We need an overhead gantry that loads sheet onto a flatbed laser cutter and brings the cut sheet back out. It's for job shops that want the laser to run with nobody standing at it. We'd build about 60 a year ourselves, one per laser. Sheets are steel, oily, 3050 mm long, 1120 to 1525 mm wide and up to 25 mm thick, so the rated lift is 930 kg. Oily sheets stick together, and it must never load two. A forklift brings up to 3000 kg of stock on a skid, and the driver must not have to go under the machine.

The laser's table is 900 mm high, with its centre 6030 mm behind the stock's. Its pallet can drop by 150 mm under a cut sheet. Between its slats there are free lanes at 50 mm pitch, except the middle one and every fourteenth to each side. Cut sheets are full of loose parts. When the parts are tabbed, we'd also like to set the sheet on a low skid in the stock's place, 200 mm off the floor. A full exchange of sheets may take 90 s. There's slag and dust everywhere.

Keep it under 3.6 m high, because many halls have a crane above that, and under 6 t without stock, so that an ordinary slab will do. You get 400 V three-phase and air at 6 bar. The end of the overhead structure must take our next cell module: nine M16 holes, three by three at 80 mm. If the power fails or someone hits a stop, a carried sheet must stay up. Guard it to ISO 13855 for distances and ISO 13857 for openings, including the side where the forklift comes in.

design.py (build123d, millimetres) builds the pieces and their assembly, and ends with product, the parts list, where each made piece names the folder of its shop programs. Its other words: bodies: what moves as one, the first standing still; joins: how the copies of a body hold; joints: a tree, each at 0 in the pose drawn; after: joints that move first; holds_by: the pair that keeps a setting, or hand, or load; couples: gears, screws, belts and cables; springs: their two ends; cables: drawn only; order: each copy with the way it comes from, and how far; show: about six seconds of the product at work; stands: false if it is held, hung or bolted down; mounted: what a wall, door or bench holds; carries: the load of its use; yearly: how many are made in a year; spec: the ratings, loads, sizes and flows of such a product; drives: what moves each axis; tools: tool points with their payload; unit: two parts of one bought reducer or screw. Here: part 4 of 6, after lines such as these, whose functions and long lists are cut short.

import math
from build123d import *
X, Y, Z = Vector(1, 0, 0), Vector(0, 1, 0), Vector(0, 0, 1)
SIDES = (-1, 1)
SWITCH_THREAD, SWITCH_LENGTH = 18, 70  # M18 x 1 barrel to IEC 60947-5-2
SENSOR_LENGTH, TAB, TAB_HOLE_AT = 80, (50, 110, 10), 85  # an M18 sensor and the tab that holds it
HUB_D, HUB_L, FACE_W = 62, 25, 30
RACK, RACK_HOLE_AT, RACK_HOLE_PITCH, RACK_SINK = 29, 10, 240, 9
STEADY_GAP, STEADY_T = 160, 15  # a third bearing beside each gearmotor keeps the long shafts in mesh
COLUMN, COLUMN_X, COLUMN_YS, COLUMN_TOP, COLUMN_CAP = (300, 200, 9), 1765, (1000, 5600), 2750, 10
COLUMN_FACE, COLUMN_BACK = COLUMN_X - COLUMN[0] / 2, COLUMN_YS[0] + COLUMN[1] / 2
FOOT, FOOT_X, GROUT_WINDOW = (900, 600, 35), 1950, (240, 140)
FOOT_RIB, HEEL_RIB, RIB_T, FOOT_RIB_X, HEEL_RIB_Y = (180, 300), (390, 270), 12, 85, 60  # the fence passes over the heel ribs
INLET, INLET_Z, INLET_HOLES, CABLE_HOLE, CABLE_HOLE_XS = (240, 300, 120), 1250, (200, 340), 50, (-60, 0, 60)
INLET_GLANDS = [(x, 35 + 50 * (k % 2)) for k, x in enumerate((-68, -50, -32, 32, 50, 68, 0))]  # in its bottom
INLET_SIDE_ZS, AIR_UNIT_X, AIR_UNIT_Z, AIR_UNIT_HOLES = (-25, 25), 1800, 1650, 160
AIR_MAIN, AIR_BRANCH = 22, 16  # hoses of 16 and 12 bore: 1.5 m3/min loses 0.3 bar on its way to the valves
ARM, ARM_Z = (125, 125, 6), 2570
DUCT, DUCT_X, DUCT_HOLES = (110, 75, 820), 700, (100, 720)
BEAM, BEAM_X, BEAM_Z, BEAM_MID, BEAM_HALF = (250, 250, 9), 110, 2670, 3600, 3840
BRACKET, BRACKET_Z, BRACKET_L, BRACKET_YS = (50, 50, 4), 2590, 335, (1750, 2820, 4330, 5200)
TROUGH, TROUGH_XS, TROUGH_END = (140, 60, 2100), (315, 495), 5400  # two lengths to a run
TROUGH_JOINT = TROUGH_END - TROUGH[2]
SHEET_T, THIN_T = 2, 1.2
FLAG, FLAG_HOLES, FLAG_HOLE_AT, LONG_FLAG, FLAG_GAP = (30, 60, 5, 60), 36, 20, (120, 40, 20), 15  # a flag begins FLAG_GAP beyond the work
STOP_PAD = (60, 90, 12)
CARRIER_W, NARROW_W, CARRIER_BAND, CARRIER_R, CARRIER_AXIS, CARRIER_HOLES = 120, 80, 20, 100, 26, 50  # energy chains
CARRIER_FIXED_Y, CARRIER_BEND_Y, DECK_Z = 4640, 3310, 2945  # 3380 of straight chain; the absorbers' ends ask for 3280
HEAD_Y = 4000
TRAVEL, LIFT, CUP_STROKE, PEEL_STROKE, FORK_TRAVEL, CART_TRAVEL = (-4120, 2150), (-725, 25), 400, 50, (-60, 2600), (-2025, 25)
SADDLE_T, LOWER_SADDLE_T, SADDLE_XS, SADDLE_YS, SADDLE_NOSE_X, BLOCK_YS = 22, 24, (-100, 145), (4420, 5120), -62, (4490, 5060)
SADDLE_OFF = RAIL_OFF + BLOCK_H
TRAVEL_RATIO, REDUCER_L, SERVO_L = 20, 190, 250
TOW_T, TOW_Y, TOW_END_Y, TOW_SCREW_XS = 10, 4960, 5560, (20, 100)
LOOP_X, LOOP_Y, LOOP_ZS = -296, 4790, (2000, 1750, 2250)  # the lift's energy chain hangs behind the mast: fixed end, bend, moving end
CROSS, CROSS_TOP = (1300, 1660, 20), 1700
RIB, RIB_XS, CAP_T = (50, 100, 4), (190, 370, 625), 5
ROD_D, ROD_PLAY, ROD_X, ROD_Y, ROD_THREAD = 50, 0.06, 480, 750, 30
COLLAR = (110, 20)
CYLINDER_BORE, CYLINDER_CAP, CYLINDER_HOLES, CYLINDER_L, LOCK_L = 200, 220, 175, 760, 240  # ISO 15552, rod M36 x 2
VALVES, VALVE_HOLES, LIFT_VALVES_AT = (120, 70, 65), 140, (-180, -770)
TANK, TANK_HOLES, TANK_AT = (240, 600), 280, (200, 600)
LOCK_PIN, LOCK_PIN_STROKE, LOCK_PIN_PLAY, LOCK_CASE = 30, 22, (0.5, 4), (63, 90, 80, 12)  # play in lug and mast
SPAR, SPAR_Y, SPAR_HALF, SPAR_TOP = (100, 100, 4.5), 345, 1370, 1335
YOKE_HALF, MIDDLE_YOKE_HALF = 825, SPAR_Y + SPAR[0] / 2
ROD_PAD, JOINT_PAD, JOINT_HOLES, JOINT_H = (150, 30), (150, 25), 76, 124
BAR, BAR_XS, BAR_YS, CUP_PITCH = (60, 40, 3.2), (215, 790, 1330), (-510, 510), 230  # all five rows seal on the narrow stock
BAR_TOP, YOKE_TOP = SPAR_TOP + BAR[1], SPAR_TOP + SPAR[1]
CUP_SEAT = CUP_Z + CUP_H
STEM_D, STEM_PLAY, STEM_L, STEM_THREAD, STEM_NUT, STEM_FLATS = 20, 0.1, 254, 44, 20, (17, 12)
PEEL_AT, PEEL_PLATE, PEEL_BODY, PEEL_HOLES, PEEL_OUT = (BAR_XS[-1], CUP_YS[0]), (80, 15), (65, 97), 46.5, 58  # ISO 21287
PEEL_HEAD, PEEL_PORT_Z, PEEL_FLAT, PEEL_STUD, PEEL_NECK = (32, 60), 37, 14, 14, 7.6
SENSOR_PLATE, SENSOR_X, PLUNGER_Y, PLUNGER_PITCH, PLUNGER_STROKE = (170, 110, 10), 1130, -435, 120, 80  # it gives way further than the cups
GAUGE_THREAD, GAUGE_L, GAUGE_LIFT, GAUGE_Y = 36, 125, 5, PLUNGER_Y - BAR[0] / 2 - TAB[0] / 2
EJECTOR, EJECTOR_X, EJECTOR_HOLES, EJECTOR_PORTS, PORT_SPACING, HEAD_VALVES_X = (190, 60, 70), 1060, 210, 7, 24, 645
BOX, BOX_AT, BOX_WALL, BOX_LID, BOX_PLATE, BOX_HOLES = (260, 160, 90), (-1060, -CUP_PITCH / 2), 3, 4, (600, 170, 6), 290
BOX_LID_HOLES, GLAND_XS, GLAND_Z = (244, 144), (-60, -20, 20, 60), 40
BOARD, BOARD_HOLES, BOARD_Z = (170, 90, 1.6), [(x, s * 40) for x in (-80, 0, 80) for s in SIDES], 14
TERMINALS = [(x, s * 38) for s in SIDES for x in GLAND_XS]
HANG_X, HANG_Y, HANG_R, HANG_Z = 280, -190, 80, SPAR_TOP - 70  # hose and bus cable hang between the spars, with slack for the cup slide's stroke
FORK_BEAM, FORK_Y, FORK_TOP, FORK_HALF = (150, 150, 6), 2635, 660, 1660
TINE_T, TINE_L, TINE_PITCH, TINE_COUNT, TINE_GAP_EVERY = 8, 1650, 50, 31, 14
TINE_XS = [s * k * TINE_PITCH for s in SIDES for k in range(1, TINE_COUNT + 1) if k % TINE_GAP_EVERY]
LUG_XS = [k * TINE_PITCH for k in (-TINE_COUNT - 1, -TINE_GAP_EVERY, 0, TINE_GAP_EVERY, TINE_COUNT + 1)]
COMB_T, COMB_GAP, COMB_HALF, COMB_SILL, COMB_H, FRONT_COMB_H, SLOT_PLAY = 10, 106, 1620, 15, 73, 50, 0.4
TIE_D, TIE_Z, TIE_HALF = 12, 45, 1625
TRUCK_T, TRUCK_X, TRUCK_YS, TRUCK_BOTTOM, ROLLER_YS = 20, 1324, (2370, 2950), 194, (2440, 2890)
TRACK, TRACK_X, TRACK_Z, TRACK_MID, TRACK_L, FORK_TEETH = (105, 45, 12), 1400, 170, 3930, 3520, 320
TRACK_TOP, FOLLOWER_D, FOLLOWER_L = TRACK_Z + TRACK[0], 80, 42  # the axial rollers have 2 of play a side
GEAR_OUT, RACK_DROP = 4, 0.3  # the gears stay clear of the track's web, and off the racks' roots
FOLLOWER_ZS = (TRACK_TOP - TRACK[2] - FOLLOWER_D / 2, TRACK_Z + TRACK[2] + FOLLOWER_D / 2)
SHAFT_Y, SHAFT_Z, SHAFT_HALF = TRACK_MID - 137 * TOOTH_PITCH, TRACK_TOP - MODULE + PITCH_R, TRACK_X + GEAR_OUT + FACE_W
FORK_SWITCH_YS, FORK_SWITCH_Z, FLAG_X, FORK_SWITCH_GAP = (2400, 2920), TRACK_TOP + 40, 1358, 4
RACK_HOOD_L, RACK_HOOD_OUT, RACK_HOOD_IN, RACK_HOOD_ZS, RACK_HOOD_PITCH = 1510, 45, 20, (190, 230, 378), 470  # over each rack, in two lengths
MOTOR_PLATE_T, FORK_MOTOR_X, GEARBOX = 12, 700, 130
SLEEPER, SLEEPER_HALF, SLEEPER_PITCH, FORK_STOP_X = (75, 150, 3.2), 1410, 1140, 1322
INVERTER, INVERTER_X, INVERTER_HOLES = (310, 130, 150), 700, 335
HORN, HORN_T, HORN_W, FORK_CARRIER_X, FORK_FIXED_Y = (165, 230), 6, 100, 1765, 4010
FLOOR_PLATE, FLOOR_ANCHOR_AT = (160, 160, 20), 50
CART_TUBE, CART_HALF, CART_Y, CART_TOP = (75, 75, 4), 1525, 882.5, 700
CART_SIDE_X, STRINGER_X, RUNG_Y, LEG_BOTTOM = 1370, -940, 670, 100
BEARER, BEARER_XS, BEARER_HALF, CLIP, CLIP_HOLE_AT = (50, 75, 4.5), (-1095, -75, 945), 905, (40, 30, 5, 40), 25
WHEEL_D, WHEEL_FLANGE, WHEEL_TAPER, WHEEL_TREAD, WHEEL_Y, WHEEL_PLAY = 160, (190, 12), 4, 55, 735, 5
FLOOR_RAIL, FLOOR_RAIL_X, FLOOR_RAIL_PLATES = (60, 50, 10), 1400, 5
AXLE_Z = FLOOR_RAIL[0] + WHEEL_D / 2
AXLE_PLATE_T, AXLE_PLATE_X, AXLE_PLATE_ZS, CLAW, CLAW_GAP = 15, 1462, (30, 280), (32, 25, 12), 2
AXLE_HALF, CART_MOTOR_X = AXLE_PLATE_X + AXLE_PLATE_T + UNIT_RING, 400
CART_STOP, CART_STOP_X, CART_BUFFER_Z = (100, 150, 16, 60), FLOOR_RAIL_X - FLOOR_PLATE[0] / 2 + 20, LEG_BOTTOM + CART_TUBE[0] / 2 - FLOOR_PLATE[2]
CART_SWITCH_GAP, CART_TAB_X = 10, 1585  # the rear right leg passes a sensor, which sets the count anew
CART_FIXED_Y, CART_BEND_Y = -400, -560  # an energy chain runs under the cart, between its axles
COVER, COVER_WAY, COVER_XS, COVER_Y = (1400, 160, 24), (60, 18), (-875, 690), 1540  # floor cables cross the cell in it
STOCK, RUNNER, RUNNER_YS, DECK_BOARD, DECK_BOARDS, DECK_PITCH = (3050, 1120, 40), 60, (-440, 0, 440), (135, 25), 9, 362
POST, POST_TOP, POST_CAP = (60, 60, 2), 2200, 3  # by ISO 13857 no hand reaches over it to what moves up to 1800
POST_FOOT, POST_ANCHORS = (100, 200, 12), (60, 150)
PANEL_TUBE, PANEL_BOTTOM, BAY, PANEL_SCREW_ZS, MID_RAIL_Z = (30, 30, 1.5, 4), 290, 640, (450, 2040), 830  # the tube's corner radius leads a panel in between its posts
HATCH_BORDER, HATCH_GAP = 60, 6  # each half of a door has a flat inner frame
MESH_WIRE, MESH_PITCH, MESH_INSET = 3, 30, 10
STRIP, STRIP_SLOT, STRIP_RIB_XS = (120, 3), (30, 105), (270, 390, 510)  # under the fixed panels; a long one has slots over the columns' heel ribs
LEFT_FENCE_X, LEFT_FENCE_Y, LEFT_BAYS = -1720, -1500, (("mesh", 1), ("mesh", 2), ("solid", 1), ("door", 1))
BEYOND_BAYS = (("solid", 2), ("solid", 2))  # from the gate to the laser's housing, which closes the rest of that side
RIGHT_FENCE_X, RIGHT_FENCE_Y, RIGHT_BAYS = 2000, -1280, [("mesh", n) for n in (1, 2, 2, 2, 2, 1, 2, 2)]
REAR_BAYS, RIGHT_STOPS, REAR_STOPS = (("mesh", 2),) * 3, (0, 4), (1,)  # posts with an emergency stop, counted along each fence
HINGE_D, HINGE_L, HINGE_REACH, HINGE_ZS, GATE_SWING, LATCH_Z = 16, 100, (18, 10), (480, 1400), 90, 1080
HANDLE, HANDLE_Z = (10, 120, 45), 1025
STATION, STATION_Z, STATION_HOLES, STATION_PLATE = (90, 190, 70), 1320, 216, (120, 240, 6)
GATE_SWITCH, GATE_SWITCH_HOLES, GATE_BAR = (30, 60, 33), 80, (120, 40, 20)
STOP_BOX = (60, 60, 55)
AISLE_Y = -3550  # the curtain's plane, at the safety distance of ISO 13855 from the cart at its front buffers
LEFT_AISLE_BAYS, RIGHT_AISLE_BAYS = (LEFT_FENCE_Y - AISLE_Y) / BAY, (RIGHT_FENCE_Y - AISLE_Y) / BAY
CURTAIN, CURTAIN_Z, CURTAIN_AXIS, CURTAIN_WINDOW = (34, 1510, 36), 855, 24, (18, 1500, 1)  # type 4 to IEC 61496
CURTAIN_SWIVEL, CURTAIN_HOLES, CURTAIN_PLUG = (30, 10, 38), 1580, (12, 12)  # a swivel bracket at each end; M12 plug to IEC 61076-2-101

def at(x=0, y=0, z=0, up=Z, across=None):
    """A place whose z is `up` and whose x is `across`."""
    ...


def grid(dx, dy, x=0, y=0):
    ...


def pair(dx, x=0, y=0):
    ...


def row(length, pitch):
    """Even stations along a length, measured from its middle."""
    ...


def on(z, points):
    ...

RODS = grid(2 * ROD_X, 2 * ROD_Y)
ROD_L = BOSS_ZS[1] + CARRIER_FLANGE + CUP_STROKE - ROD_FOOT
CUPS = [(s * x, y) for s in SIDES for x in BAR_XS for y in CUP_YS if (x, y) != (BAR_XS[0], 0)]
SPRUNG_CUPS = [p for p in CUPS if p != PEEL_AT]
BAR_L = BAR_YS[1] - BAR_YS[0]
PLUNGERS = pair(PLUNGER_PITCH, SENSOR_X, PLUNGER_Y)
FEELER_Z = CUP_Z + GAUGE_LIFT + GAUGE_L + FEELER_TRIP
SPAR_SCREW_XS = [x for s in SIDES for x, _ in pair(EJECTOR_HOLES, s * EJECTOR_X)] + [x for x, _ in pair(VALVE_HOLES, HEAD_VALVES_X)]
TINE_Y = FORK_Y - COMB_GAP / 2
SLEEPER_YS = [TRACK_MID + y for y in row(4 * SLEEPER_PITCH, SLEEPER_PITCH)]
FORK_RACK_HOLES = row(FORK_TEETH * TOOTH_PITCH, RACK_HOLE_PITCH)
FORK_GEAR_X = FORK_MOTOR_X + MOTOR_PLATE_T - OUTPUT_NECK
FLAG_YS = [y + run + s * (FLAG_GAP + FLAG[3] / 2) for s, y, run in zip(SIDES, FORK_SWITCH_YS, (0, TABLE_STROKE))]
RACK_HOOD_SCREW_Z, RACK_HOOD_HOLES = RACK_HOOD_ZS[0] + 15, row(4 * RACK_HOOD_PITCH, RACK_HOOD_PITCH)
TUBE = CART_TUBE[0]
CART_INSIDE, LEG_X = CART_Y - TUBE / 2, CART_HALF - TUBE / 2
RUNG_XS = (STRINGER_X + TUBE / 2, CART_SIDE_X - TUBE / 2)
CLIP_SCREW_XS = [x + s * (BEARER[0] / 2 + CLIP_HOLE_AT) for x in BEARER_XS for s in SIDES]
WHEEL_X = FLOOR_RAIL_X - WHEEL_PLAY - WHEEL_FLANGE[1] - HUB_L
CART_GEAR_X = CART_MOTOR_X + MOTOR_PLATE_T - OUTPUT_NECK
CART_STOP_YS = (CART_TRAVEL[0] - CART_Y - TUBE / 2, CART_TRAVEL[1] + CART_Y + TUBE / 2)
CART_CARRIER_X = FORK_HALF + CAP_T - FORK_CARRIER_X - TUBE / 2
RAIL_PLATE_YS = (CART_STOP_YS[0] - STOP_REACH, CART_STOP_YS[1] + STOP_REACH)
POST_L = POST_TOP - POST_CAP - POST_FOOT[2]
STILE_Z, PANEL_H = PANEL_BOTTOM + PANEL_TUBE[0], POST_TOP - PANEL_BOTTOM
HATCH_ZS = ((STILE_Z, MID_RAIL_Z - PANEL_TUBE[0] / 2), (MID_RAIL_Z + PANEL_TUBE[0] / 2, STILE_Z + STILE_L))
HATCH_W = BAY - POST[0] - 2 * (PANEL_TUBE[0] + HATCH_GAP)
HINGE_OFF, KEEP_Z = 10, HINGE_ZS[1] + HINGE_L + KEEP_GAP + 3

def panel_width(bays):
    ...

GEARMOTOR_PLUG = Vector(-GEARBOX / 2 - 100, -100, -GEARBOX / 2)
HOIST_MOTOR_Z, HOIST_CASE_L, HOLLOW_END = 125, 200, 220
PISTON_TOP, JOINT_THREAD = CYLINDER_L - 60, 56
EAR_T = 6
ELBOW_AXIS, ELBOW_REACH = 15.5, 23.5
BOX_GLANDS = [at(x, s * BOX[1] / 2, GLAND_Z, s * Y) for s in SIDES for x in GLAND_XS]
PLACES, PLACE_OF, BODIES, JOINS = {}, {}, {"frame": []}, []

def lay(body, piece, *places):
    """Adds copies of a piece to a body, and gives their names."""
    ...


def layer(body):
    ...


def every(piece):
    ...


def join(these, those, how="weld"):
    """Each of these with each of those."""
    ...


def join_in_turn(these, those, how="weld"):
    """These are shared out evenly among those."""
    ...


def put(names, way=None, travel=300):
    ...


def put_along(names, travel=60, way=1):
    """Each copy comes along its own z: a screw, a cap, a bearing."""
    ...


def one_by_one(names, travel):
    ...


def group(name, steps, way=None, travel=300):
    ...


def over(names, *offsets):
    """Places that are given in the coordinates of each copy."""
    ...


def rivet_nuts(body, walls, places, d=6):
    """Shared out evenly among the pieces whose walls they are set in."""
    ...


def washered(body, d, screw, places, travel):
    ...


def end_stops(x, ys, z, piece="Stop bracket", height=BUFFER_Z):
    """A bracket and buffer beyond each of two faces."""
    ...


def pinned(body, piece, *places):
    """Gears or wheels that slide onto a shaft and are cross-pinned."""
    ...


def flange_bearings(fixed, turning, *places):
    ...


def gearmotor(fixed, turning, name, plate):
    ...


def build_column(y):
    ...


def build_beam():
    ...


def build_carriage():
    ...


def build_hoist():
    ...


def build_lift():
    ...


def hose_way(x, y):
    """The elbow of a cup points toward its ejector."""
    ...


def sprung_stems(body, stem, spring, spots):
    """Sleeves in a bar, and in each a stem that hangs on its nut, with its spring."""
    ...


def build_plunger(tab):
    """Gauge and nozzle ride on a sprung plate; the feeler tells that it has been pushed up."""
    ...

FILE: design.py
def build_cups():
    new = layer("cups")
    spars = new("Spar", *(at(0, HEAD_Y + s * SPAR_Y, SPAR_TOP - SPAR[1] / 2, X) for s in SIDES))
    yokes = new("Yoke", *(at(s * ROD_X, HEAD_Y - YOKE_HALF, SPAR_TOP + SPAR[1] / 2, Y) for s in SIDES))
    middle = new("Middle yoke", at(0, HEAD_Y - MIDDLE_YOKE_HALF, SPAR_TOP + SPAR[1] / 2, Y))
    bars = new("Cup bar", *(at(s * x, HEAD_Y + BAR_YS[0], SPAR_TOP + BAR[1] / 2, Y) for s in SIDES for x in BAR_XS))
    caps = [new("Spar cap", *over(tubes, at(0, 0, z0, -Z), at(0, 0, z1))) for tubes, z0, z1 in ((spars, -SPAR_HALF, SPAR_HALF), (yokes, 0, 2 * YOKE_HALF), (middle, 0, 2 * MIDDLE_YOKE_HALF))]
    lids = new("Bar cap", *over(bars, at(up=-Z), at(0, 0, BAR_L)))
    pads = new("Rod pad", *(at(x, HEAD_Y + y, YOKE_TOP) for x, y in RODS))
    pad = new("Joint pad", at(0, HEAD_Y, YOKE_TOP))
    shelf = new("Box plate", at(BOX_AT[0], HEAD_Y + BOX_AT[1], BAR_TOP))
    peel = new("Peel plate", at(PEEL_AT[0], HEAD_Y + PEEL_AT[1], BAR_TOP))
    sensors = new("Sensor bar", at(BAR_XS[1] + BAR[0] / 2, HEAD_Y + PLUNGER_Y, SPAR_TOP + BAR[1] / 2, X))
    tab = new("Switch tab", at(PLUNGERS[0][0], HEAD_Y + GAUGE_Y, FEELER_Z, X, -Y))
    join(yokes + middle + bars, spars)
    for some, tubes in (*zip(caps, (spars, yokes, middle)), (lids, bars), (pads, yokes), (pad, middle), (peel, bars[-1:]), (tab, sensors)):
        join_in_turn(some, tubes)
    join(shelf, bars[1:3])
    join(sensors, bars[-2:])
    steps = put(spars[:1]) + put(middle, Z) + put(spars[1:], -Z) + put(yokes + bars, Z) + put_along(sum(caps, lids)) + put(sensors, Z) + put(tab, -Y) + put(pads + pad + shelf + peel, Z)

    for spar, xs in zip(spars, (SPAR_SCREW_XS, SPAR_SCREW_XS[:4])):
        steps += rivet_nuts("cups", [spar], over([spar], *(at(0, SPAR[1] / 2, x, Y) for x in xs)))

    spots = [(x, HEAD_Y + y) for x, y in SPRUNG_CUPS]
    steps += sprung_stems("cups", "Cup stem", "Stem spring", spots) + put(new("Cup", *on(CUP_SEAT, spots)), -Z, 20)
    steps += put(new("Elbow", *(at(x, y, CUP_SEAT + STEM_L, Z, hose_way(x, y)) for x, y in spots)), Z, 15)

    place = PLACE_OF[peel[0]] * at(0, 0, PEEL_PLATE[1])
    steps += put(new("Peel cylinder", place) + lay("peel", "Peel cylinder rod", place), Z, 80)
    steps += put_along(new("Screw M6x110", *(place * p for p in on(PEEL_BODY[1], grid(PEEL_HOLES, PEEL_HOLES)))), 115)
    stem = lay("peel", "Peel stem", at(PEEL_AT[0], HEAD_Y + PEEL_AT[1], CUP_SEAT))
    steps += put(stem, -Z, 30) + put(lay("peel", "Cup", *over(stem, at())), -Z, 20) + put_along(lay("peel", "Elbow", *over(stem, at(PEEL_FLAT, 0, PEEL_PORT_Z, X, Z))), 15)
    steps += build_plunger(tab)

    ejectors = new("Ejector", *(at(x, HEAD_Y + y, SPAR_TOP) for x, y in grid(2 * EJECTOR_X, 2 * SPAR_Y)))
    valves = new("Head valves", at(HEAD_VALVES_X, HEAD_Y - SPAR_Y, SPAR_TOP))
    steps += put(ejectors + valves, Z, 60) + put_along(new("Screw M6x20", *over(ejectors, *on(EAR_T, pair(EJECTOR_HOLES))), *over(valves, *on(EAR_T, pair(VALVE_HOLES)))), 25)
    box = new("Junction box", *over(shelf, at(0, 0, BOX_PLATE[2])))
    steps += put(box, Z, 60) + put_along(new("Screw M6x12", *over(box, *on(EAR_T, pair(BOX_HOLES)))), 100) + put_along(new("Gland", *over(box, *BOX_GLANDS)), 15)
    steps += put(new("Head board", *over(box, at(0, 0, BOARD_Z))), Z, 100) + put_along(new("Screw M3x8", *over(box, *on(BOARD_Z + BOARD[2], BOARD_HOLES))), 100)
    steps += put(new("Junction box lid", *over(box, at(0, 0, BOX[2]))), Z, 30) + put_along(new("Screw M4x12", *over(box, *on(BOX[2] + BOX_LID, grid(*BOX_LID_HOLES)))), 15)
    joint = new("Floating joint", *over(pad, at(0, 0, JOINT_PAD[1])))
    steps += put(joint, Z, 30) + put_along(new("Screw M12x35", *over(joint, *on(15, grid(JOINT_HOLES, JOINT_HOLES)))), 40)
    rods = new("Guide rod", *over(pads, at(0, 0, ROD_PAD[1])))
    collars = new("Rod collar", *over(rods, at(0, 0, ROD_L)))
    steps += put(rods, Z, 40) + washered("cups", 16, "Screw M16x60", [at(x, HEAD_Y + y, YOKE_TOP - SPAR[2], -Z) for x, y in RODS], 170)
    return put(new("Rod nut", *over(joint, at(0, 0, JOINT_H))), -Z, 80) + group("cup frame", steps, -Z, 850) + put(collars, Z, 30) + put_along(new("Bolt M16x45", *over(collars, at(0, 0, COLLAR[1]))), 50)


def build_track():
    new, plate_x = layer("frame"), SLEEPER_HALF - 10
    sleepers = new("Sleeper", *(at(0, y, TRACK_Z - SLEEPER[1] / 2, X) for y in SLEEPER_YS))
    plates = new("Floor plate", *(at(s * plate_x, y, 0, Z, s * X) for y in SLEEPER_YS for s in SIDES))
    tracks = new("Track", *(at(s * TRACK_X, TRACK_MID, TRACK_Z + TRACK[0] / 2, -s * Y, Z) for s in SIDES))
    pads = new("Stop pad", *(at(s * FORK_STOP_X, y, TRACK_Z) for y in SLEEPER_YS[::3] for s in SIDES))
    join(tracks, sleepers)
    join_in_turn(pads, sleepers[::3])
    join_in_turn(plates, sleepers)
    steps = put(tracks[:1]) + put(sleepers, -Z) + put(tracks[1:], Z) + put(plates, -Z) + put(pads, Z)
    racks = new("Fork rack", *(at(s * TRACK_X, TRACK_MID, TRACK_TOP - RACK_DROP - RACK, s * X, s * Y) for s in SIDES))
    screws = new("Screw M8x30", *over(racks, *on(RACK - RACK_SINK, [(x, RACK_HOLE_AT) for x in FORK_RACK_HOLES])))
    flags = new("Flag", *(at(FLAG_X, y, TRACK_TOP, -Y) for y in FLAG_YS))
    fitted = put_along(racks) + put_along(screws, 45) + put(flags, Z, 30) + put_along(new("Screw M6x16", *over(flags, *(at(FLAG_HOLE_AT, FLAG[2], z, Y) for z, _ in pair(FLAG_HOLES)))), 20)
    for s in SIDES:
        for k in (0, 1):
            hood = new("Rack hood", at(s * TRACK_X, TRACK_MID + s * k * RACK_HOOD_L, 0, -s * Y, s * X))
            fitted += put(hood, s * X, 80) + put_along(new("Screw M6x12", *over(hood, *(at(THIN_T, RACK_HOOD_SCREW_Z, RACK_HOOD_L / 2 + z, X) for z in RACK_HOOD_HOLES))), 15)
    return steps, fitted


def build_fork():
    new = layer("fork")
    steps, racks = build_track()
    beam = new("Fork beam", at(0, FORK_Y, FORK_TOP - FORK_BEAM[1] / 2, X))
    caps = new("Fork cap", *over(beam, at(0, 0, -FORK_HALF, -Z), at(0, 0, FORK_HALF)))
    horn = new("Chain horn", at(FORK_HALF + CAP_T, FORK_Y + HORN_W / 2, FORK_TOP, -Y))
    heel, front = (new(piece, at(0, y, FORK_TOP, -Y)) for piece, y in (("Heel comb", TINE_Y), ("Front comb", TINE_Y + COMB_GAP + COMB_T)))
    lugs = new("Tie lug", *(at(x - COMB_T / 2, FORK_Y, FORK_TOP, X) for x in LUG_XS))
    trucks = new("Truck", *(at(x, SHAFT_Y, SHAFT_Z, X) for x in (-TRUCK_X - TRUCK_T, TRUCK_X)))
    plate = new("Fork motor plate", at(FORK_MOTOR_X, SHAFT_Y, SHAFT_Z, X))
    steady = new("Fork steady", at(FORK_MOTOR_X - STEADY_GAP, SHAFT_Y, SHAFT_Z, X))
    join(caps + heel + front + lugs + trucks + plate + steady, beam)
    join(horn, caps[1:])
    built = put(beam) + put_along(caps) + put(horn, X) + put(lugs, Z) + put(heel, -Y) + put(front, Y) + put(trucks + plate + steady, -Z)
    rollers = new("Cam follower", *(at(s * (TRUCK_X + TRUCK_T), y, z, s * X) for s in SIDES for y, z in zip(ROLLER_YS, FOLLOWER_ZS)))
    built += put_along(rollers) + put_along(new("Fine nut", *over(rollers, at(0, 0, -TRUCK_T, -Z))), 30)
    built += put_along(new("Limit switch", *(at(FLAG_X - FORK_SWITCH_GAP, y, FORK_SWITCH_Z, -X) for y in FORK_SWITCH_YS)))
    built += put_along(new("Switch nut", *(at(TRUCK_X, y, FORK_SWITCH_Z, -X) for y in FORK_SWITCH_YS)))

    shaft = lay("fork shaft", "Fork shaft", at(0, SHAFT_Y, SHAFT_Z, X, -Z))
    gear, pin = pinned("fork shaft", "Axle gear", at(FORK_GEAR_X, SHAFT_Y, SHAFT_Z, -X, -Z))
    units, fixing = flange_bearings("fork", "fork shaft", *(at(s * TRUCK_X, SHAFT_Y, SHAFT_Z, -s * X, s * Y) for s in SIDES), at(FORK_MOTOR_X - STEADY_GAP, SHAFT_Y, SHAFT_Z, -X, Y))
    pinions, pins = pinned("fork shaft", "Axle gear", *(at(s * (TRACK_X + GEAR_OUT - HUB_L), SHAFT_Y, SHAFT_Z, s * X, -Z) for s in SIDES))
    turning = put(shaft) + put(list(units[2]), X, 1000) + put(gear, X, 900) + pin + put(list(units[0]), -X, 250) + put(list(units[1]), X, 250) + put_along(pinions, 80) + pins
    built += [{"group": "fork shaft", "steps": turning}, {"put": ["@fork shaft"], "path": [[0, 1.9, 0], [0, 0, -250]]}] + fixing
    built += gearmotor("fork", "fork pinion", "Fork gearmotor", plate)

    inverter = new("Fork inverter", at(INVERTER_X, FORK_Y - FORK_BEAM[0] / 2, FORK_TOP - FORK_BEAM[1] / 2, -Y))
    built += put_along(inverter) + put_along(new("Screw M6x12", *over(inverter, *on(EAR_T, pair(INVERTER_HOLES)))), 20)
    built += put(new("Tine", *(at(x - TINE_T / 2, TINE_Y, FORK_TOP + COMB_SILL, X) for x in TINE_XS)), Y, 200)
    built += put(new("Tie rod", at(TIE_HALF, FORK_Y, FORK_TOP + TIE_Z, X)), -X, 2 * TIE_HALF + 50)
    built += put_along(new("Nut M12", *(at(s * (LUG_XS[-1] + COMB_T / 2), FORK_Y, FORK_TOP + TIE_Z, s * X) for s in SIDES)), 30)
    steps += [{"group": "fork", "steps": built}, {"put": ["@fork"], "path": [[0, -900, 0], [0, 0, 600]]}]
    stops = [step for s in SIDES for step in end_stops(s * FORK_STOP_X, [y + run for y, run in zip(TRUCK_YS, FORK_TRAVEL)], TRACK_Z + STOP_PAD[2])]
    return group("fork unit", steps + racks + stops, -X, 4000)


def build_floor_rail(s):
    new, (y0, y1) = layer("frame"), RAIL_PLATE_YS
    rail = new("Floor rail", at(s * FLOOR_RAIL_X, (y0 + y1) / 2, FLOOR_RAIL[0] / 2, s * Y, Z))
    ys = [y0 + k * (y1 - y0) / (FLOOR_RAIL_PLATES - 1) for k in range(FLOOR_RAIL_PLATES)]
    places = [at(s * (FLOOR_RAIL_X - FLOOR_PLATE[0] / 2), y, 0, Z, -s * X) for y in ys]
    plates = new("Stop plate", places[0], places[-1]) + new("Floor plate", *places[1:-1])
    join(plates, rail)
    return group(rail[0], put(rail) + put(plates, -s * X), Z, 100)


def build_cart():
    new, level = layer("cart"), CART_TOP - TUBE / 2
    rails = new("Cart rail", *(at(0, s * CART_Y, level, X) for s in SIDES))
    sides = new("Cart side", *(at(x, -CART_INSIDE, level, Y) for x in (-CART_SIDE_X, STRINGER_X, CART_SIDE_X)))
    rungs = new("Cart rung", *(at(RUNG_XS[0], s * RUNG_Y, level, X) for s in SIDES))
    caps = new("Cart cap", *over(rails, at(0, 0, -CART_HALF, -Z), at(0, 0, CART_HALF)))
    join(sides, rails)
    join(rungs, sides[1:])
    join_in_turn(caps, rails)
    steps = put(rails[:1]) + put(sides, Y) + put(rungs, Z) + put(rails[1:], Y) + put_along(caps)
    for end, rail, body in zip(SIDES, rails, ("front axle", "rear axle")):
        y, axle_y = end * CART_Y, end * WHEEL_Y
        legs, middle = new("Cart leg", *(at(s * LEG_X, y, LEG_BOTTOM) for s in SIDES)), new("Middle leg", at(0, y, LEG_BOTTOM + TUBE))
        sill = new("Cart sill", at(TUBE / 2 - LEG_X, y, LEG_BOTTOM + TUBE / 2, X))
        plates = new("Axle plate", *(at(s * (AXLE_PLATE_X + AXLE_PLATE_T / 2) - end * AXLE_PLATE_T / 2, axle_y, AXLE_Z, end * X, end * Y) for s in SIDES))
        claws = new("Claw", *(at(s * (AXLE_PLATE_X - CLAW[0] / 2), end * (CART_INSIDE - CLAW[1] / 2), FLOOR_RAIL[0] - FLOOR_RAIL[2] - CLAW[2] - CLAW_GAP) for s in SIDES))
        steady = new("Cart steady", at(CART_MOTOR_X - STEADY_GAP + (1 - end) * STEADY_T / 2, axle_y, AXLE_Z, end * X, end * Y))
        join(steady, sill)
        join(legs + middle, [rail] + sill)
        join_in_turn(plates, legs)
        join_in_turn(claws, plates)
        steps += put(legs + middle, -Z) + put(sill, -Z) + put(plates, -Z, 400) + put(claws, -Z) + put(steady, -end * Y)
    plate = new("Cart motor plate", at(CART_MOTOR_X, WHEEL_Y, AXLE_Z, X))
    low = 2 * (CARRIER_R + CARRIER_AXIS)
    horn = new("Chain horn", at(-TUBE / 2, CART_Y + HORN_W / 2, low + HORN_T / 2 + HORN[1], -Y, -X))
    join(plate, sill)
    join(horn, middle)
    steps += put(plate, -Y) + put(horn, -X)
    towed = new("Narrow chain end", at(CART_CARRIER_X, CART_Y, low, -Z))
    steps += put(towed, Y, 100) + put_along(new("Bolt M6x10", *over(towed, *on(4, pair(CARRIER_HOLES)))), 15)
    for end, body in zip(SIDES, ("front axle", "rear axle")):
        y = end * WHEEL_Y
        ends = [at(s * (AXLE_PLATE_X + AXLE_PLATE_T), y, AXLE_Z, s * X, s * Y) for s in SIDES]
        units, fixing = flange_bearings("cart", body, *ends, at(CART_MOTOR_X - STEADY_GAP, y, AXLE_Z, -X, Y))
        turning = put(lay(body, body.capitalize(), at(0, y, AXLE_Z, X, -Z))) + put(list(units[2]), X, 1400)
        if end > 0:
            gear, pin = pinned(body, "Axle gear", at(CART_GEAR_X, y, AXLE_Z, -X, -Z))
            turning += put(gear, X, 1300) + pin
        wheels, pins = pinned(body, "Wheel", *(at(s * WHEEL_X, y, AXLE_Z, s * X, -Z) for s in SIDES))
        steps += [{"group": body, "steps": turning + put_along(wheels, 200) + pins}, {"put": ["@" + body], "path": [[0, 1.9, 0], [0, 0, -300]]}]
        steps += put(list(units[0]), -X, 80) + put(list(units[1]), X, 80) + fixing
    steps += gearmotor("cart", "cart pinion", "Cart gearmotor", plate)
    clip_spots = [(x, end * CART_Y) for end in SIDES for x in CLIP_SCREW_XS]
    steps += rivet_nuts("cart", rails, on(CART_TOP, clip_spots))
    for x in BEARER_XS:
        bearer = new("Bearer", at(x, -BEARER_HALF, CART_TOP + BEARER[1] / 2, Y))
        lids = new("Bearer cap", *over(bearer, at(up=-Z), at(0, 0, 2 * BEARER_HALF)))
        clips = [new("Bearer clip", *(at(x + s * BEARER[0] / 2, end * CART_Y, CART_TOP, -s * Y, s * X) for end in SIDES)) for s in SIDES]
        join(sum(clips, lids), bearer)
        steps += group(bearer[0], put(bearer) + put_along(lids) + put(clips[0], -X) + put(clips[1], X), Z, 60)
    steps += put_along(new("Screw M6x20", *on(CART_TOP + CLIP[2], clip_spots)), 25)
    skid = new("Skid", at(0, 0, CART_TOP + BEARER[1]))
    stock = new("Sheet stack", *over(skid, at(0, 0, RUNNER + DECK_BOARD[1])))
    join(skid, every("Bearer") + stock, "rests")
    anchored = lay("frame", "Narrow chain end", at(CART_CARRIER_X, CART_FIXED_Y))
    steps = build_floor_rail(-1) + build_floor_rail(1) + put(anchored, Z, 70) + group("cart", steps, -Y, 4200)
    steps += [step for s in SIDES for step in end_stops(s * CART_STOP_X, CART_STOP_YS, FLOOR_PLATE[2], "Cart stop", CART_BUFFER_Z)]
    return steps + put(skid, Z, 100) + put(stock, Z, 100)


def build_services():
    new = layer("frame")
    floor = BRACKET_Z + BRACKET[1] / 2
    front, rear = (new(piece, *(at(x, y, floor, -Y) for x in TROUGH_XS)) for piece, y in (("Front trough", TROUGH_JOINT), ("Rear trough", TROUGH_END)))
    ducts = new("Duct", *(at(DUCT_X, y, ARM_Z + ARM[1], X) for y in COLUMN_YS))
    spots = [(x, y) for y in BRACKET_YS for x in TROUGH_XS]
    nuts = rivet_nuts("frame", every("Trough bracket"), on(floor, spots))
    screws = new("Screw M6x16", *on(floor + SHEET_T, spots)) + new("Screw M6x10", *over(ducts, *(at(0, SHEET_T, z, Y) for z in DUCT_HOLES)))
    inlet, air = new("Inlet box", at(COLUMN_X, COLUMN_BACK, INLET_Z, Y, -X)), new("Air unit", at(AIR_UNIT_X, COLUMN_BACK, AIR_UNIT_Z, Y, -X))
    screws += new("Screw M6x16", *over(inlet, *on(EAR_T, grid(*INLET_HOLES))), *over(air, *on(EAR_T, pair(AIR_UNIT_HOLES))))
    switch = new("Cart switch", at(CART_HALF + CART_SWITCH_GAP, CART_INSIDE, FOOT[2] + TAB_HOLE_AT, X))
    homing = put(switch, -X, 50) + put_along(new("Switch nut", *over(every("Switch tab")[:1], at(0, 0, TAB[2]))), 30)
    covers = new("Cable cover", *(at(x, COVER_Y) for x in COVER_XS))
    return nuts + put(front + ducts, Z, 100) + put(rear, Z, 100) + put(inlet + air, Y, 100) + put_along(screws, 170) + homing + put(covers, Z, 50)


def build_chain_ends():
    floor = BRACKET_Z + BRACKET[1] / 2
    fixed = lay("frame", "Energy chain end", at(TROUGH_XS[1], CARRIER_FIXED_Y, floor + SHEET_T))
    towed = lay("carriage", "Energy chain end", at(TROUGH_XS[1], TOW_END_Y, BEAM_Z + SADDLE_OFF + SADDLE_T, -Z))
    anchored = lay("frame", "Energy chain end", at(FORK_CARRIER_X, FORK_FIXED_Y))
    carried = lay("fork", "Energy chain end", at(FORK_CARRIER_X, FORK_Y, FORK_TOP + HORN[1] - HORN_T / 2, -Z))
    spots = on(4, pair(CARRIER_HOLES))
    screws = lay("frame", "Screw M6x12", *over(fixed, *spots)) + lay("carriage", "Screw M6x12", *over(towed, *spots)) + lay("fork", "Screw M6x10", *over(carried, *spots))
    nuts = lay("frame", "Nut M6", *(at(x, y, floor, -Z) for x, y in pair(CARRIER_HOLES, TROUGH_XS[1], CARRIER_FIXED_Y)))
    hung = lay("carriage", "Narrow chain end", at(LOOP_X - CARRIER_AXIS, LOOP_Y, LOOP_ZS[0], X))
    lifted = lay("lift", "Narrow chain end", at(LOOP_X + 2 * CARRIER_R + CARRIER_AXIS, LOOP_Y, LOOP_ZS[2], -X))
    screws += lay("carriage", "Screw M6x12", *over(hung, *spots)) + lay("lift", "Screw M6x12", *over(lifted, *spots))
    return one_by_one(fixed + towed + anchored + carried + hung + lifted, 70) + one_by_one(screws + nuts, 50)


def build_post(spot, way, piece):
    foot = lay("frame", "Post foot", at(*spot, Z, way))
    post = lay("frame", piece, at(spot.X, spot.Y, POST_FOOT[2], Z, way))
    cap = lay("frame", "Post cap", *over(post, at(0, 0, POST_L)))
    join(foot + cap, post)
    return post, put(foot) + put(post, Z) + put(cap, Z)


PANELS = {1: ("Short rail", "Narrow mesh", "Blind panel"), 2: ("Long rail", "Wide mesh", "Wide blind panel"),
          LEFT_AISLE_BAYS: ("Left aisle rail", "Left aisle mesh"), RIGHT_AISLE_BAYS: ("Right aisle rail", "Right aisle mesh")}


def build_panel(body, start, way, out, kind, bays):
    """A welded frame from `start` along `way`, filled on the side `out`."""
    new, width, tube = layer(body), panel_width(bays), PANEL_TUBE[0]
    (rail, *fills), fields = PANELS[bays], min(bays, 2)
    rails = new(rail, *(at(*(start + Z * z), way) for z in (PANEL_BOTTOM + tube / 2, POST_TOP - tube / 2)))
    stiles = new("Stile", *(at(*(start + way * (tube / 2 + k * (width - tube) / fields) + Z * STILE_Z), Z, way if k < fields else -way) for k in range(fields + 1)))
    join(stiles, rails)
    steps = put(rails[:1]) + put(stiles, Z) + put(rails[1:], Z)
    if body == "frame":  # the gate has no strip: it swings in just above the fork's stops
        strip = new(rail.replace("rail", "strip"), at(*(start + Z * PANEL_BOTTOM), way.cross(Z), way) * at(0, 0, -STRIP[1] / 2))
        join(strip, rails[:1])
        steps += put(strip, -Z)
    if kind == "door":
        middle = new("Middle rail", at(*(start + way * tube + Z * MID_RAIL_Z), way))
        join(middle, stiles)
        steps += put(middle, out)
    face = start + way * width / 2 + out * tube / 2
    fill = new(fills[1 if kind == "solid" else 0], at(*(face + Z * (PANEL_BOTTOM + PANEL_H / 2)), out, way))
    join(fill, rails)
    steps += put(fill, out)
    if kind == "door":
        frames = [new(piece, at(*(face + out * 2 * MESH_WIRE + Z * sum(zs) / 2), out, way))[0] for piece, zs in zip(("Lower frame", "Upper frame"), HATCH_ZS)]
        join(frames, fill)
        steps += put(frames, out)
    return stiles, rails, steps


def panel_seats(start, way, bays):
    """Two on the post at each end of a panel."""
    return [at(*(start + way * run + Z * z), way * s) for s, run in ((1, 0), (-1, panel_width(bays))) for z in PANEL_SCREW_ZS]


def panel_screws(seats):
    return put_along(lay("frame", "Screw M6x16", *(seat * at(0, 0, PANEL_TUBE[2]) for seat in seats)), 50)


def build_fence(spot, way, out, bays, posts):
    """Posts and panels in a row. `posts` names, by their count, those of another kind and copies that stand; gives the steps and the last post's spot."""
    def stand(k):
        name = posts.get(k, "Post")
        if name in PLACE_OF:
            return [name], []
        post, built = build_post(spot, way, name)
        return post, group(post[0], built, Z, 100)

    before, steps = stand(0)
    for k, (kind, count) in enumerate(bays, 1):
        start, spot = spot + way * POST[0] / 2, spot + way * count * BAY
        post, built = stand(k)
        seats = panel_seats(start, way, count)
        steps += built + rivet_nuts("frame", before + post, seats)
        stiles, _, built = build_panel("frame", start, way, out, kind, count)
        steps += group(stiles[0], built, out, 200) + panel_screws(seats)
        before = post
    return steps, spot

def build_aisle_side(post, out, bays, piece):
    """The long panel is screwed to the post that stands; the end post is then brought up to it, and anchored last."""
    start = PLACE_OF[post].position - Vector(0, POST[0] / 2, POST_FOOT[2])
    seats = panel_seats(start, -Y, bays)
    stiles, _, panel = build_panel("frame", start, -Y, out, "mesh", bays)
    end, built = build_post(Vector(start.X, AISLE_Y), -Y, piece)
    steps = rivet_nuts("frame", [post], seats[:2]) + group(stiles[0], panel, -Y, 200) + panel_screws(seats[:2])
    return steps + group(end[0], built + rivet_nuts("frame", end, seats[2:]), -Y, 200) + panel_screws(seats[2:])


def on_post(post, side, piece):
    """A switch on two rivet nuts in one of a post's sides."""
    switch = lay("frame", piece, *over([post], at(0, side * POST[0] / 2, LATCH_Z - POST_FOOT[2], side * Y, -side * X)))
    seats = over(switch, *(at(0, s * GATE_SWITCH_HOLES / 2) for s in SIDES))
    return switch, rivet_nuts("frame", [post], seats, 4), put_along(lay("frame", "Screw M4x16", *(seat * at(0, 0, EAR_T) for seat in seats)), 20)


def control_station(place):
    """It faces the front, with its emergency stop."""
    station = lay("frame", "Control station", place)
    button = over(station, at(0, -50, STATION[2]))
    return station, put(station + lay("frame", "Stop legend", *button) + lay("frame", "Stop button", *button), -Y, 30)


def build_guard():
    new, corner = layer("frame"), Vector(LEFT_FENCE_X, LEFT_FENCE_Y)
    steps, latch = build_fence(corner, Y, -X, LEFT_BAYS, {0: "Corner post", len(LEFT_BAYS): "Latch post"})
    far = Vector(RIGHT_FENCE_X, RIGHT_FENCE_Y + sum(n for _, n in RIGHT_BAYS) * BAY)
    steps += build_fence(far, -X, Y, REAR_BAYS, {0: "Corner post", **dict.fromkeys(REAR_STOPS, "Stop post")})[0]
    steps += build_fence(Vector(RIGHT_FENCE_X, RIGHT_FENCE_Y), Y, X, RIGHT_BAYS, {len(RIGHT_BAYS): "Corner post-2", **dict.fromkeys(RIGHT_STOPS, "Stop post")})[0]
    outer, built = build_post(corner - X * BAY, -Y, "Corner post")
    steps += group(outer[0], built, Z, 100) + build_fence(corner, -X, Y, (("mesh", 1),), {0: "Corner post-1", 1: outer[0]})[0]
    steps += build_aisle_side(outer[0], -X, LEFT_AISLE_BAYS, "Sender post") + build_aisle_side("Stop post-2", X, RIGHT_AISLE_BAYS, "Receiver post")
    switch, nuts, screws = on_post("Latch post-1", -1, "Gate switch")
    steps += nuts + put_along(switch) + screws
    for post in every("Stop post"):
        box, nuts, screws = on_post(post, 1, "Stop box")
        steps += nuts + put_along(box + new("Box button", *over(box, at(0, 0, STOP_BOX[2])))) + screws

    spot = latch + Y * BAY
    post, built = build_post(spot, Y, "Gate post")
    pins = new("Hinge pin half", *(at(*(GATE_AXIS + Z * z), Z, -X) for z in HINGE_ZS))
    edge = GATE_AXIS + Y * PANEL_TUBE[0] / 2
    stop = new("Gate bar", at(spot.X + POST[0] / 2 + GATE_BAR[0] / 2, edge.Y, MID_RAIL_Z, Y))
    mount = new("Station plate", at(spot.X - (POST[0] + STATION_PLATE[0]) / 2, spot.Y, STATION_Z, -Y))
    join(pins + stop + mount, post)
    steps += group(post[0], built + put(pins + stop, X) + put(mount, -X), Z, 100) + build_fence(spot, Y, -X, BEYOND_BAYS, {0: post[0]})[0]
    station, placing = control_station(*over(mount, at(0, 0, STATION_PLATE[2])))
    steps += placing + put_along(new("Screw M6x12", *over(station, *(at(0, s * STATION_HOLES / 2, EAR_T) for s in SIDES))), 15)
    start = GATE_AXIS + X * HINGE_REACH[1]
    stiles, rails, built = build_panel("gate", start, X, -Y, "door", 1)
    caps = lay("gate", "Rail cap", *over(rails, at(up=-Z), at(0, 0, panel_width(1))))
    sockets = lay("gate", "Hinge socket half", *(at(*(GATE_AXIS + Z * (z + HINGE_L / 2))) for z in HINGE_ZS))
    target = lay("gate", "Gate bar", at(start.X + panel_width(1) + 10, edge.Y, LATCH_Z, Y))  # the lock's magnet pulls on it
    handle = lay("gate", "Handle", *over(every("Upper frame")[-1:], at((HATCH_W - HATCH_BORDER) / 2, HANDLE_Z - sum(HATCH_ZS[1]) / 2, SHEET_T)))
    join(handle, every("Upper frame")[-1:])
    join_in_turn(caps, rails)
    join(sockets, stiles[:1])
    join(target, stiles[1:])
    built += put_along(caps) + put(sockets, -X) + put(target, Y) + put(handle, -Y)
    keep = at(spot.X - POST[0] / 2, GATE_AXIS.Y, KEEP_Z, -X)
    steps += rivet_nuts("frame", post, [keep]) + [{"group": "gate", "steps": built}, {"put": ["@gate"], "path": [[0, 0, 45], [0, -300, 0]]}]
    return steps + put_along(new("Bolt M6x80", keep), 85)


def build_light_curtain():
    """Sender and receiver face each other across the aisle; the station that resets them stands outside, with a view down the cell."""
    def fasten(post, piece, apart, placing):
        seats = over(piece, *(at(0, s * apart / 2) for s in SIDES))
        return rivet_nuts("frame", post, seats) + placing + put_along(lay("frame", "Screw M6x20", *(seat * at(0, 0, EAR_T) for seat in seats)), 25)

    steps = []
    for post, piece, side in (("Sender post", "Light curtain sender", 1), ("Receiver post", "Light curtain receiver", -1)):
        curtain = lay("frame", piece, *over(every(post), at(0, side * POST[0] / 2, CURTAIN_Z - POST_FOOT[2], side * Y, -side * X)))
        steps += fasten(every(post), curtain, CURTAIN_HOLES, put_along(curtain))
    station, placing = control_station(at(RIGHT_FENCE_X, AISLE_Y - POST[0] / 2, LATCH_Z, -Y))
    return steps + fasten(every("Receiver post"), station, STATION_HOLES, placing)


GATE_AXIS = Vector(LEFT_FENCE_X + POST[0] / 2 + HINGE_REACH[0], LEFT_FENCE_Y + (sum(n for _, n in LEFT_BAYS) + 1) * BAY - HINGE_OFF)
ORDER = [step for y in COLUMN_YS for step in build_column(y)] + build_beam() + build_carriage() + build_hoist() + build_lift() + build_cups()
ORDER += build_services() + build_fork() + build_chain_ends() + build_cart() + build_guard() + build_light_curtain()



BLACK, GREY, CLEAR_HOSE = "black rubber", "#5b5e62 rubber", "#d9d8cf plastic"
CABLES = []


def route(d, finish, *stations, bend=4):
    """A line along corners, bent at `bend` diameters; a name sets the body that carries the corners after it."""
    corners = []
    for station in stations:
        if isinstance(station, str):
            body = station
        else:
            corners.append((body, Vector(station)))
    legs = [b - a for (_, a), (_, b) in zip(corners, corners[1:])]
    rooms = [leg.length / (1 if k in (0, len(legs) - 1) else 2) - 1 for k, leg in enumerate(legs)]
    through = [(*corners[0], legs[0])]
    for k, (body, corner) in enumerate(corners[1:-1]):
        into, out = legs[k].normalized(), legs[k + 1].normalized()
        back = min(bend * d * math.tan(math.radians(into.get_angle(out)) / 2), rooms[k], rooms[k + 1])
        through += [(body, corner - into * back, into), (body, corner + out * back, out)]
    through.append((*corners[-1], legs[-1]))
    CABLES.append({"d": d, "finish": finish, "through": [[body, list(spot), list(way.normalized())] for body, spot, way in through]})


def spot(name, x=0, y=0, z=0):
    """A point of a copy, from its own coordinates."""
    return (PLACE_OF[name] * at(x, y, z)).position


def plug(name, point, way, reach):
    """The last two corners of a line that meets a copy at a point, against a direction of that copy."""
    return spot(name, *(Vector(point) + way * reach)), spot(name, *point)


def travel_chain(x):
    return "frame", (x, CARRIER_FIXED_Y, CARRIER_LOW), (x, CARRIER_BEND_Y, CARRIER_LOW), "carriage", (x, CARRIER_BEND_Y, CARRIER_HIGH)


def trunk(lane):
    """From the near column's top, through the duct, the inner trough and the energy chain, to behind the carriage."""
    y, inner, outer, raised, turn = COLUMN_YS[0] + lane, TROUGH_XS[0] + lane, TROUGH_XS[1] - lane, CARRIER_LOW + 90, TROUGH_END - 250 - lane
    duct, top = ARM_Z + ARM[1] + 25, COLUMN_TOP + 22
    return ((COLUMN_FACE, y, top), (COLUMN_FACE - 150, y, duct), (inner + 30, y, duct), (inner + 30, y + 220, duct), (inner, y + 480, CARRIER_LOW),
            (inner, turn - 450, CARRIER_LOW), (inner, turn - 250, raised), (inner, turn, raised), (outer, turn, raised), (outer, turn - 250, raised), (outer, turn - 450, CARRIER_LOW),
            *travel_chain(outer)[2:], (outer, TOW_END_Y + 150 - lane, CARRIER_HIGH), (TROUGH_XS[0], TOW_END_Y + 150 - lane, DECK_Z))


def feed(d, lane, *stations):
    """From the inlet box, inside the column, to the carriage and on."""
    hole, y = round(lane / 30), COLUMN_YS[0] + lane
    x = COLUMN_X + CABLE_HOLE_XS[1 + hole] + lane - 30 * hole
    route(d, BLACK, "frame", (x, COLUMN_BACK + INLET[2] - 3, INLET_Z), (x, y, INLET_Z), (x, y, INLET_Z + 300), (COLUMN_X, y, INLET_Z + 800), (COLUMN_X, y, COLUMN_TOP + 22), *trunk(lane), *stations)


def behind(lane, x, z=None):
    return x, TOW_END_Y + 150 - lane, DECK_Z if z is None else z


def lift_chain(y):
    """Down behind the mast, and up to the post on the lift slide."""
    return (LOOP_X, y, LOOP_ZS[1]), "lift", (LOOP_X + 2 * CARRIER_R, y, LOOP_ZS[1])


def mast_loop(lane, y, deck, top):
    return behind(lane, LOOP_X, deck), (LOOP_X, y, deck), *lift_chain(y), (LOOP_X + 2 * CARRIER_R, y, top)


def round_ram(start, x, z, port):
    """On the cross plate, round the left of the mast, to the valves."""
    rear, front, port = HEAD_Y + 300 - x, HEAD_Y - 1000 - x, LIFT_VALVES_AT[0] + port
    return (start, rear, z), (x, rear, z), (x, front, z), (port, front, z), (port, HEAD_Y + LIFT_VALVES_AT[1] + VALVES[1] / 2 + 15, z)


def wire_carriage():
    for d, lane, reach, z in ((12, 40, 75, SERVO_L - 80), (9, 28.5, 99, SERVO_L - 22)):
        out, port = plug("Servo-1", (-85, 0, z), -X, reach)
        feed(d, lane, behind(lane, out.X), out, port)
    out, port = plug("Hoist gearmotor-1", (315, 120, HOIST_MOTOR_Z + 55), Z, 87)
    feed(14, -40, behind(-40, out.X, DECK_Z + 30), out, port)
    cowl = spot("Hoist gearmotor-1", 660, 0, HOIST_MOTOR_Z)
    feed(9, -27.5, behind(-27.5, cowl.X, cowl.Z), cowl)
    for lane, x, name in ((-19.5, 240, "Limit switch-1"), (-13.5, 225, "Limit switch-2")):
        above, end = plug(name, (0, 0, SWITCH_LENGTH), Z, 40)
        feed(5, lane, behind(lane, x, DECK_Z + 20), (x, above.Y, above.Z), above, end)
    tank, low, top, y = PLACE_OF["Air reservoir-1"].position, CROSS_TOP + 15, LOOP_ZS[2] + 135, LOOP_Y + 14
    feed(10, -5, *mast_loop(-5, y, DECK_Z - 20, top - 45), (10, y, top - 45), (10, y, low + 40), *round_ram(10, -420, low + 40, -8))
    out, port = plug("Air unit-1", (65, 0, 40), X, 75)
    rise = COLUMN_TOP + 50
    route(AIR_MAIN, BLACK, "frame", port, out, (out.X, out.Y, rise), (COLUMN_FACE - 55, COLUMN_YS[0] + 12, rise), *trunk(12)[1:],
          *mast_loop(12, LOOP_Y - 12, DECK_Z, top), (tank.X, tank.Y, top), tank + Z * (TANK[1] + 15))
    route(AIR_MAIN, BLACK, "lift", *round_ram(tank.X - 73, -395, low, -40))
    for d, finish, y, z, port in ((8, CLEAR_HOSE, 10, low + 17, 0), (5, GREY, -10, low + 26, 8)):
        out, end = plug("Lock case-1", (y, 0, LOCK_CASE[1]), Z, 35)
        route(d, finish, "lift", end, out, (out.X, out.Y, z), *round_ram(out.X, -395, z, port))


def hanging_loop(side, d, top, x, y):
    """Down through the cross plate, round between the spars and up onto the yoke, where it is tied; then forward over the cups' hoses."""
    leg, down, seat, level = side * HANG_X, HEAD_Y + HANG_Y, YOKE_TOP + d / 2, YOKE_TOP + 90
    up = down + 2 * HANG_R
    return (leg, down, top), "cups", (leg, down, HANG_Z), (leg, up, HANG_Z), (leg, up, seat), (x, up, seat), (x, down, level), (x, y, level)


def wire_lift():
    x, y = LIFT_VALVES_AT[0], HEAD_Y + LIFT_VALVES_AT[1]
    top, front = CROSS_TOP + VALVES[2], -CYLINDER_CAP / 2
    above, port = plug("Cylinder-1", (0, front - 25, CYLINDER_L - 30), -Y, 130)
    route(12, CLEAR_HOSE, "lift", (x - 40, y, top), (x - 40, y, top + 130), (x - 70, y + 330, port.Z - 160), above, port, bend=25)
    for d, dx, point in ((AIR_BRANCH, 0, (0, front - 25, LOCK_L - 30)), (10, 40, (0, front - 20, 85))):
        out, port = plug("Cylinder-1", point, -Y, 120)
        route(d, CLEAR_HOSE, "lift", (x + dx, y, top), (x + dx, y, max(port.Z, top + 45)), out, port)
    for dx, z in ((-20, LOCK_L + 60), (20, PISTON_TOP - 40)):
        reed = spot("Cylinder-1", 0, front - 8, z)
        route(4, GREY, "lift", reed, reed - Y * 40, (1.5 * dx, reed.Y - 45, top + 70), (x + 40 + dx / 2, y + 30, top + 70), (x + 40 + dx / 2, y + 30, top))
    valves = spot("Head valves-1", -40, 0, VALVES[2])
    route(AIR_BRANCH, CLEAR_HOSE, "lift", (x + 40, y + 50, top - 30), (x + 40, y + 160, top - 30), (HANG_X, y + 160, top - 30),
          *hanging_loop(1, AIR_BRANCH, top - 30, valves.X, valves.Y), valves, bend=5)
    gland, lane = into_box(3), HEAD_Y - 390
    route(9, GREY, "lift", (x - 40, y + 50, top - 10), (x - 40, y + 110, top - 10), (-HANG_X, y + 260, top + 30),
          *hanging_loop(-1, 9, top + 30, -ROD_X - 125, lane), (gland[0].X, lane, YOKE_TOP + 60), *gland, bend=7.5)


def into_box(k):
    """Through a gland to its terminal on the board."""
    name = f"Gland-{k + 1}"
    return spot(name, z=70), spot(name, z=-14), spot("Head board-1", *TERMINALS[k], BOARD[2] + 9)


def wire_cups():
    arch, low = YOKE_TOP + 65, YOKE_TOP + 15
    for k, (sx, sy) in enumerate(grid(2, 2)):
        ejector = f"Ejector-{k + 1}"
        served = sorted(((x, y) for x, y in CUPS if x * sx > 0 and (y * sy > 0 or y == 0 and (abs(x) == BAR_XS[-1]) == (sy > 0))), key=lambda cup: cup[0])
        for cup, dx in zip(served, row(EJECTOR_PORTS * PORT_SPACING, PORT_SPACING)):
            port = spot(ejector, dx, 0, EJECTOR[2] + 10)
            over_port = Vector(port.X, port.Y, arch)
            if cup == PEEL_AT:
                out, start = plug(every("Elbow")[-1], (ELBOW_REACH, 0, ELBOW_AXIS), X, 25)
                route(8, CLEAR_HOSE, "peel", start, out, out + Vector(70, 0, 50), "cups", (out.X + 70, out.Y, arch + 30), over_port + Z * 30, port, bend=6)
            else:
                out, start = plug(f"Elbow-{SPRUNG_CUPS.index(cup) + 1}", (ELBOW_REACH, 0, ELBOW_AXIS), X, 45)
                route(8, CLEAR_HOSE, "cups", start, out, (out.X + (out - start).X, out.Y, arch), over_port, port, bend=6)
        side = -sy * Y
        if sx > 0:
            source, lane = spot("Head valves-1", 40, 35 * sy, VALVES[2]), low + 15 + 5 * k
            out, port = plug(ejector, (-70, -sy * EJECTOR[1] / 2, 45), side, 40)
            route(8, CLEAR_HOSE, "cups", source, (source.X, source.Y, lane), (source.X, out.Y, lane), (out.X - 120, out.Y, lane), out, port)
        out, port = plug(ejector, (sx * 20, -sy * EJECTOR[1] / 2, 55), side, 50)
        gland = into_box((0, 4, 2, 7)[k])
        across = [] if sx < 0 else [(gland[0].X, out.Y, low), (out.X - 100, out.Y, low)]
        route(6, GREY, "cups", *gland[::-1], *across, out, port)
    face, slack = HEAD_Y - MIDDLE_YOKE_HALF - 13, SPAR_TOP - 30  # the left ejectors' hose hangs along the front spar
    source, feeding = plug("Head valves-1", (-40, -VALVES[1] / 2 - 15, 20), -Y, 60), plug("Ejector-1", (70, -EJECTOR[1] / 2, 40), -Y, 70)
    swags = [(x, face, slack - 30 * (k % 2)) for k, x in enumerate((ROD_X, BAR_XS[0], 0, -BAR_XS[0], -ROD_X, -BAR_XS[1]))]
    route(AIR_BRANCH, BLACK, "cups", *source[::-1], (source[0].X - 30, source[0].Y, slack - 20), *swags, (feeding[0].X + 30, feeding[0].Y, slack - 20), *feeding)
    route(8, CLEAR_HOSE, "cups", *plug("Ejector-1", (EJECTOR[0] / 2, 0, 58), X, 70)[::-1], *plug("Ejector-2", (EJECTOR[0] / 2, 0, 58), X, 70))
    front, level = HEAD_Y + BAR_YS[0] - 70, low + 10
    valves, feeler, gauge = spot("Head valves-1", 0, 35, VALVES[2]), spot("Sheet feeler-1", z=SENSOR_LENGTH), spot("Thickness gauge-1", z=GAUGE_L)
    ends = ((1, valves.X, valves.Y, [valves]), (5, feeler.X - 100, feeler.Y, [feeler - X * 100, feeler]), (6, gauge.X + 120, gauge.Y, [(gauge.X, gauge.Y, level), "plunger", gauge]))
    for k, x, y, end in ends:
        gland = into_box(k)
        lane = gland[0].Y + math.copysign(20 + 10 * k, gland[0].Y - HEAD_Y - BOX_AT[1])
        route(6, GREY, "cups", *gland[::-1], (gland[0].X, lane, level), (x, lane, level), (x, y, level), *end)
    ends = [("cups", *plug("Peel cylinder-1", (0, -PEEL_BODY[0] / 2, z), -Y, 50)) for z in (8, PEEL_BODY[1] - 8)] + [("plunger", *plug("Air nozzle-1", (0, 0, 22), Z, 170))]
    for dx, (body, out, port) in zip((20, 0, -20), ends):
        source = spot("Head valves-1", 2 * dx, -VALVES[1] / 2 - 15, 50)
        route(6, CLEAR_HOSE, "cups", source, (source.X, front + dx, source.Z), (out.X - 110, front + dx, out.Z + 30), body, out, port)


def inlet_gland(k):
    return spot("Inlet box-1", INLET_GLANDS[k][0], -INLET[1] / 2 - 20, INLET_GLANDS[k][1])


def from_inlet(k, d, lane_y):
    """Out of the inlet box's bottom, down between the column's ribs and off its foot, to a lane on the floor."""
    gland, level = inlet_gland(k), FOOT[2] + 15
    return "frame", gland, (gland.X, gland.Y, level), (gland.X, COLUMN_YS[0] + FOOT[1] / 2 + 40, level), (gland.X, COLUMN_YS[0] + FOOT[1] / 2 + 130, d / 2), (gland.X, lane_y, d / 2)


def fork_chain(x):
    bend, high = FORK_Y - 210, spot("Energy chain end-4", z=CARRIER_AXIS).Z
    return (x, bend, CARRIER_AXIS), "fork", (x, bend, high), (x, FORK_Y + 110, high)


def cart_chain(x):
    return (x, CART_BEND_Y, CARRIER_AXIS), "cart", (x, CART_BEND_Y, CARRIER_AXIS + 2 * CARRIER_R)


def wire_fork():
    level, x = FORK_TOP - FORK_BEAM[1] / 2, FORK_CARRIER_X
    for k, d, lane in ((0, 12, -10), (1, 8, 10)):
        port, turn = spot("Fork inverter-1", INVERTER[0] / 2, 3 * lane, 70), FORK_FIXED_Y + 200 - lane
        route(d, BLACK, *from_inlet(k, d, 1600), (x + 110 - lane, 1800, d / 2), (x + 110 - lane, turn, d / 2), (x + lane, turn, CARRIER_AXIS), *fork_chain(x + lane),
              (x + lane, FORK_Y + 110, level + 3 * lane), (x + lane, port.Y, level + 3 * lane), port)
    out, port = plug("Fork gearmotor-1", GEARMOTOR_PLUG, -Y, 50)
    route(10, BLACK, "fork", *plug("Fork inverter-1", (77, -INVERTER[1] / 2, 60), -Y, 45)[::-1], out, port)
    (below, start), (out, cowl) = plug("Fork inverter-1", (20, -INVERTER[1] / 2, 100), -Y, 60), plug("Fork gearmotor-1", (-GEARBOX / 2 - 300, 0, -GEARBOX / 2), -X, 50)
    route(7, GREY, "fork", start, below, (below.X, out.Y, below.Z), out, cowl)
    for k, name in enumerate(("Limit switch-3", "Limit switch-4")):
        start = spot("Fork inverter-1", 110 + 25 * k, -INVERTER[1] / 2, 40)
        out, port = plug(name, (0, 0, SWITCH_LENGTH), Z, 60 + 20 * k)
        route(5, GREY, "fork", start, start - Z * 50, (out.X, start.Y, start.Z - 50), (out.X, out.Y, start.Z - 50), out, port)


def wire_cart():
    (out, port), x, lane, back = plug("Cart gearmotor-1", GEARMOTOR_PLUG, -Y, 120), CART_CARRIER_X, COVER_Y - 18, CART_Y + 130
    route(14, BLACK, *from_inlet(4, 14, lane), (x, lane, 7), (x, CART_FIXED_Y + 250, 7), (x, CART_FIXED_Y + 100, CARRIER_AXIS), *cart_chain(x),
          (x, back, CARRIER_AXIS + 2 * CARRIER_R), (x, back, out.Z), (out.X, back, out.Z), out, port, bend=7)
    (out, end), gland, level = plug("Cart switch-1", (0, 0, SENSOR_LENGTH), Z, 35), inlet_gland(5), FOOT[2] + 10
    x, y = COLUMN_FACE - 10, COLUMN_BACK + FOOT_RIB[0] + 12
    route(5, GREY, "frame", gland, (gland.X, gland.Y, level), (gland.X, y, level), (x, y, level), (x, end.Y, level), (out.X, end.Y, level), out, end)
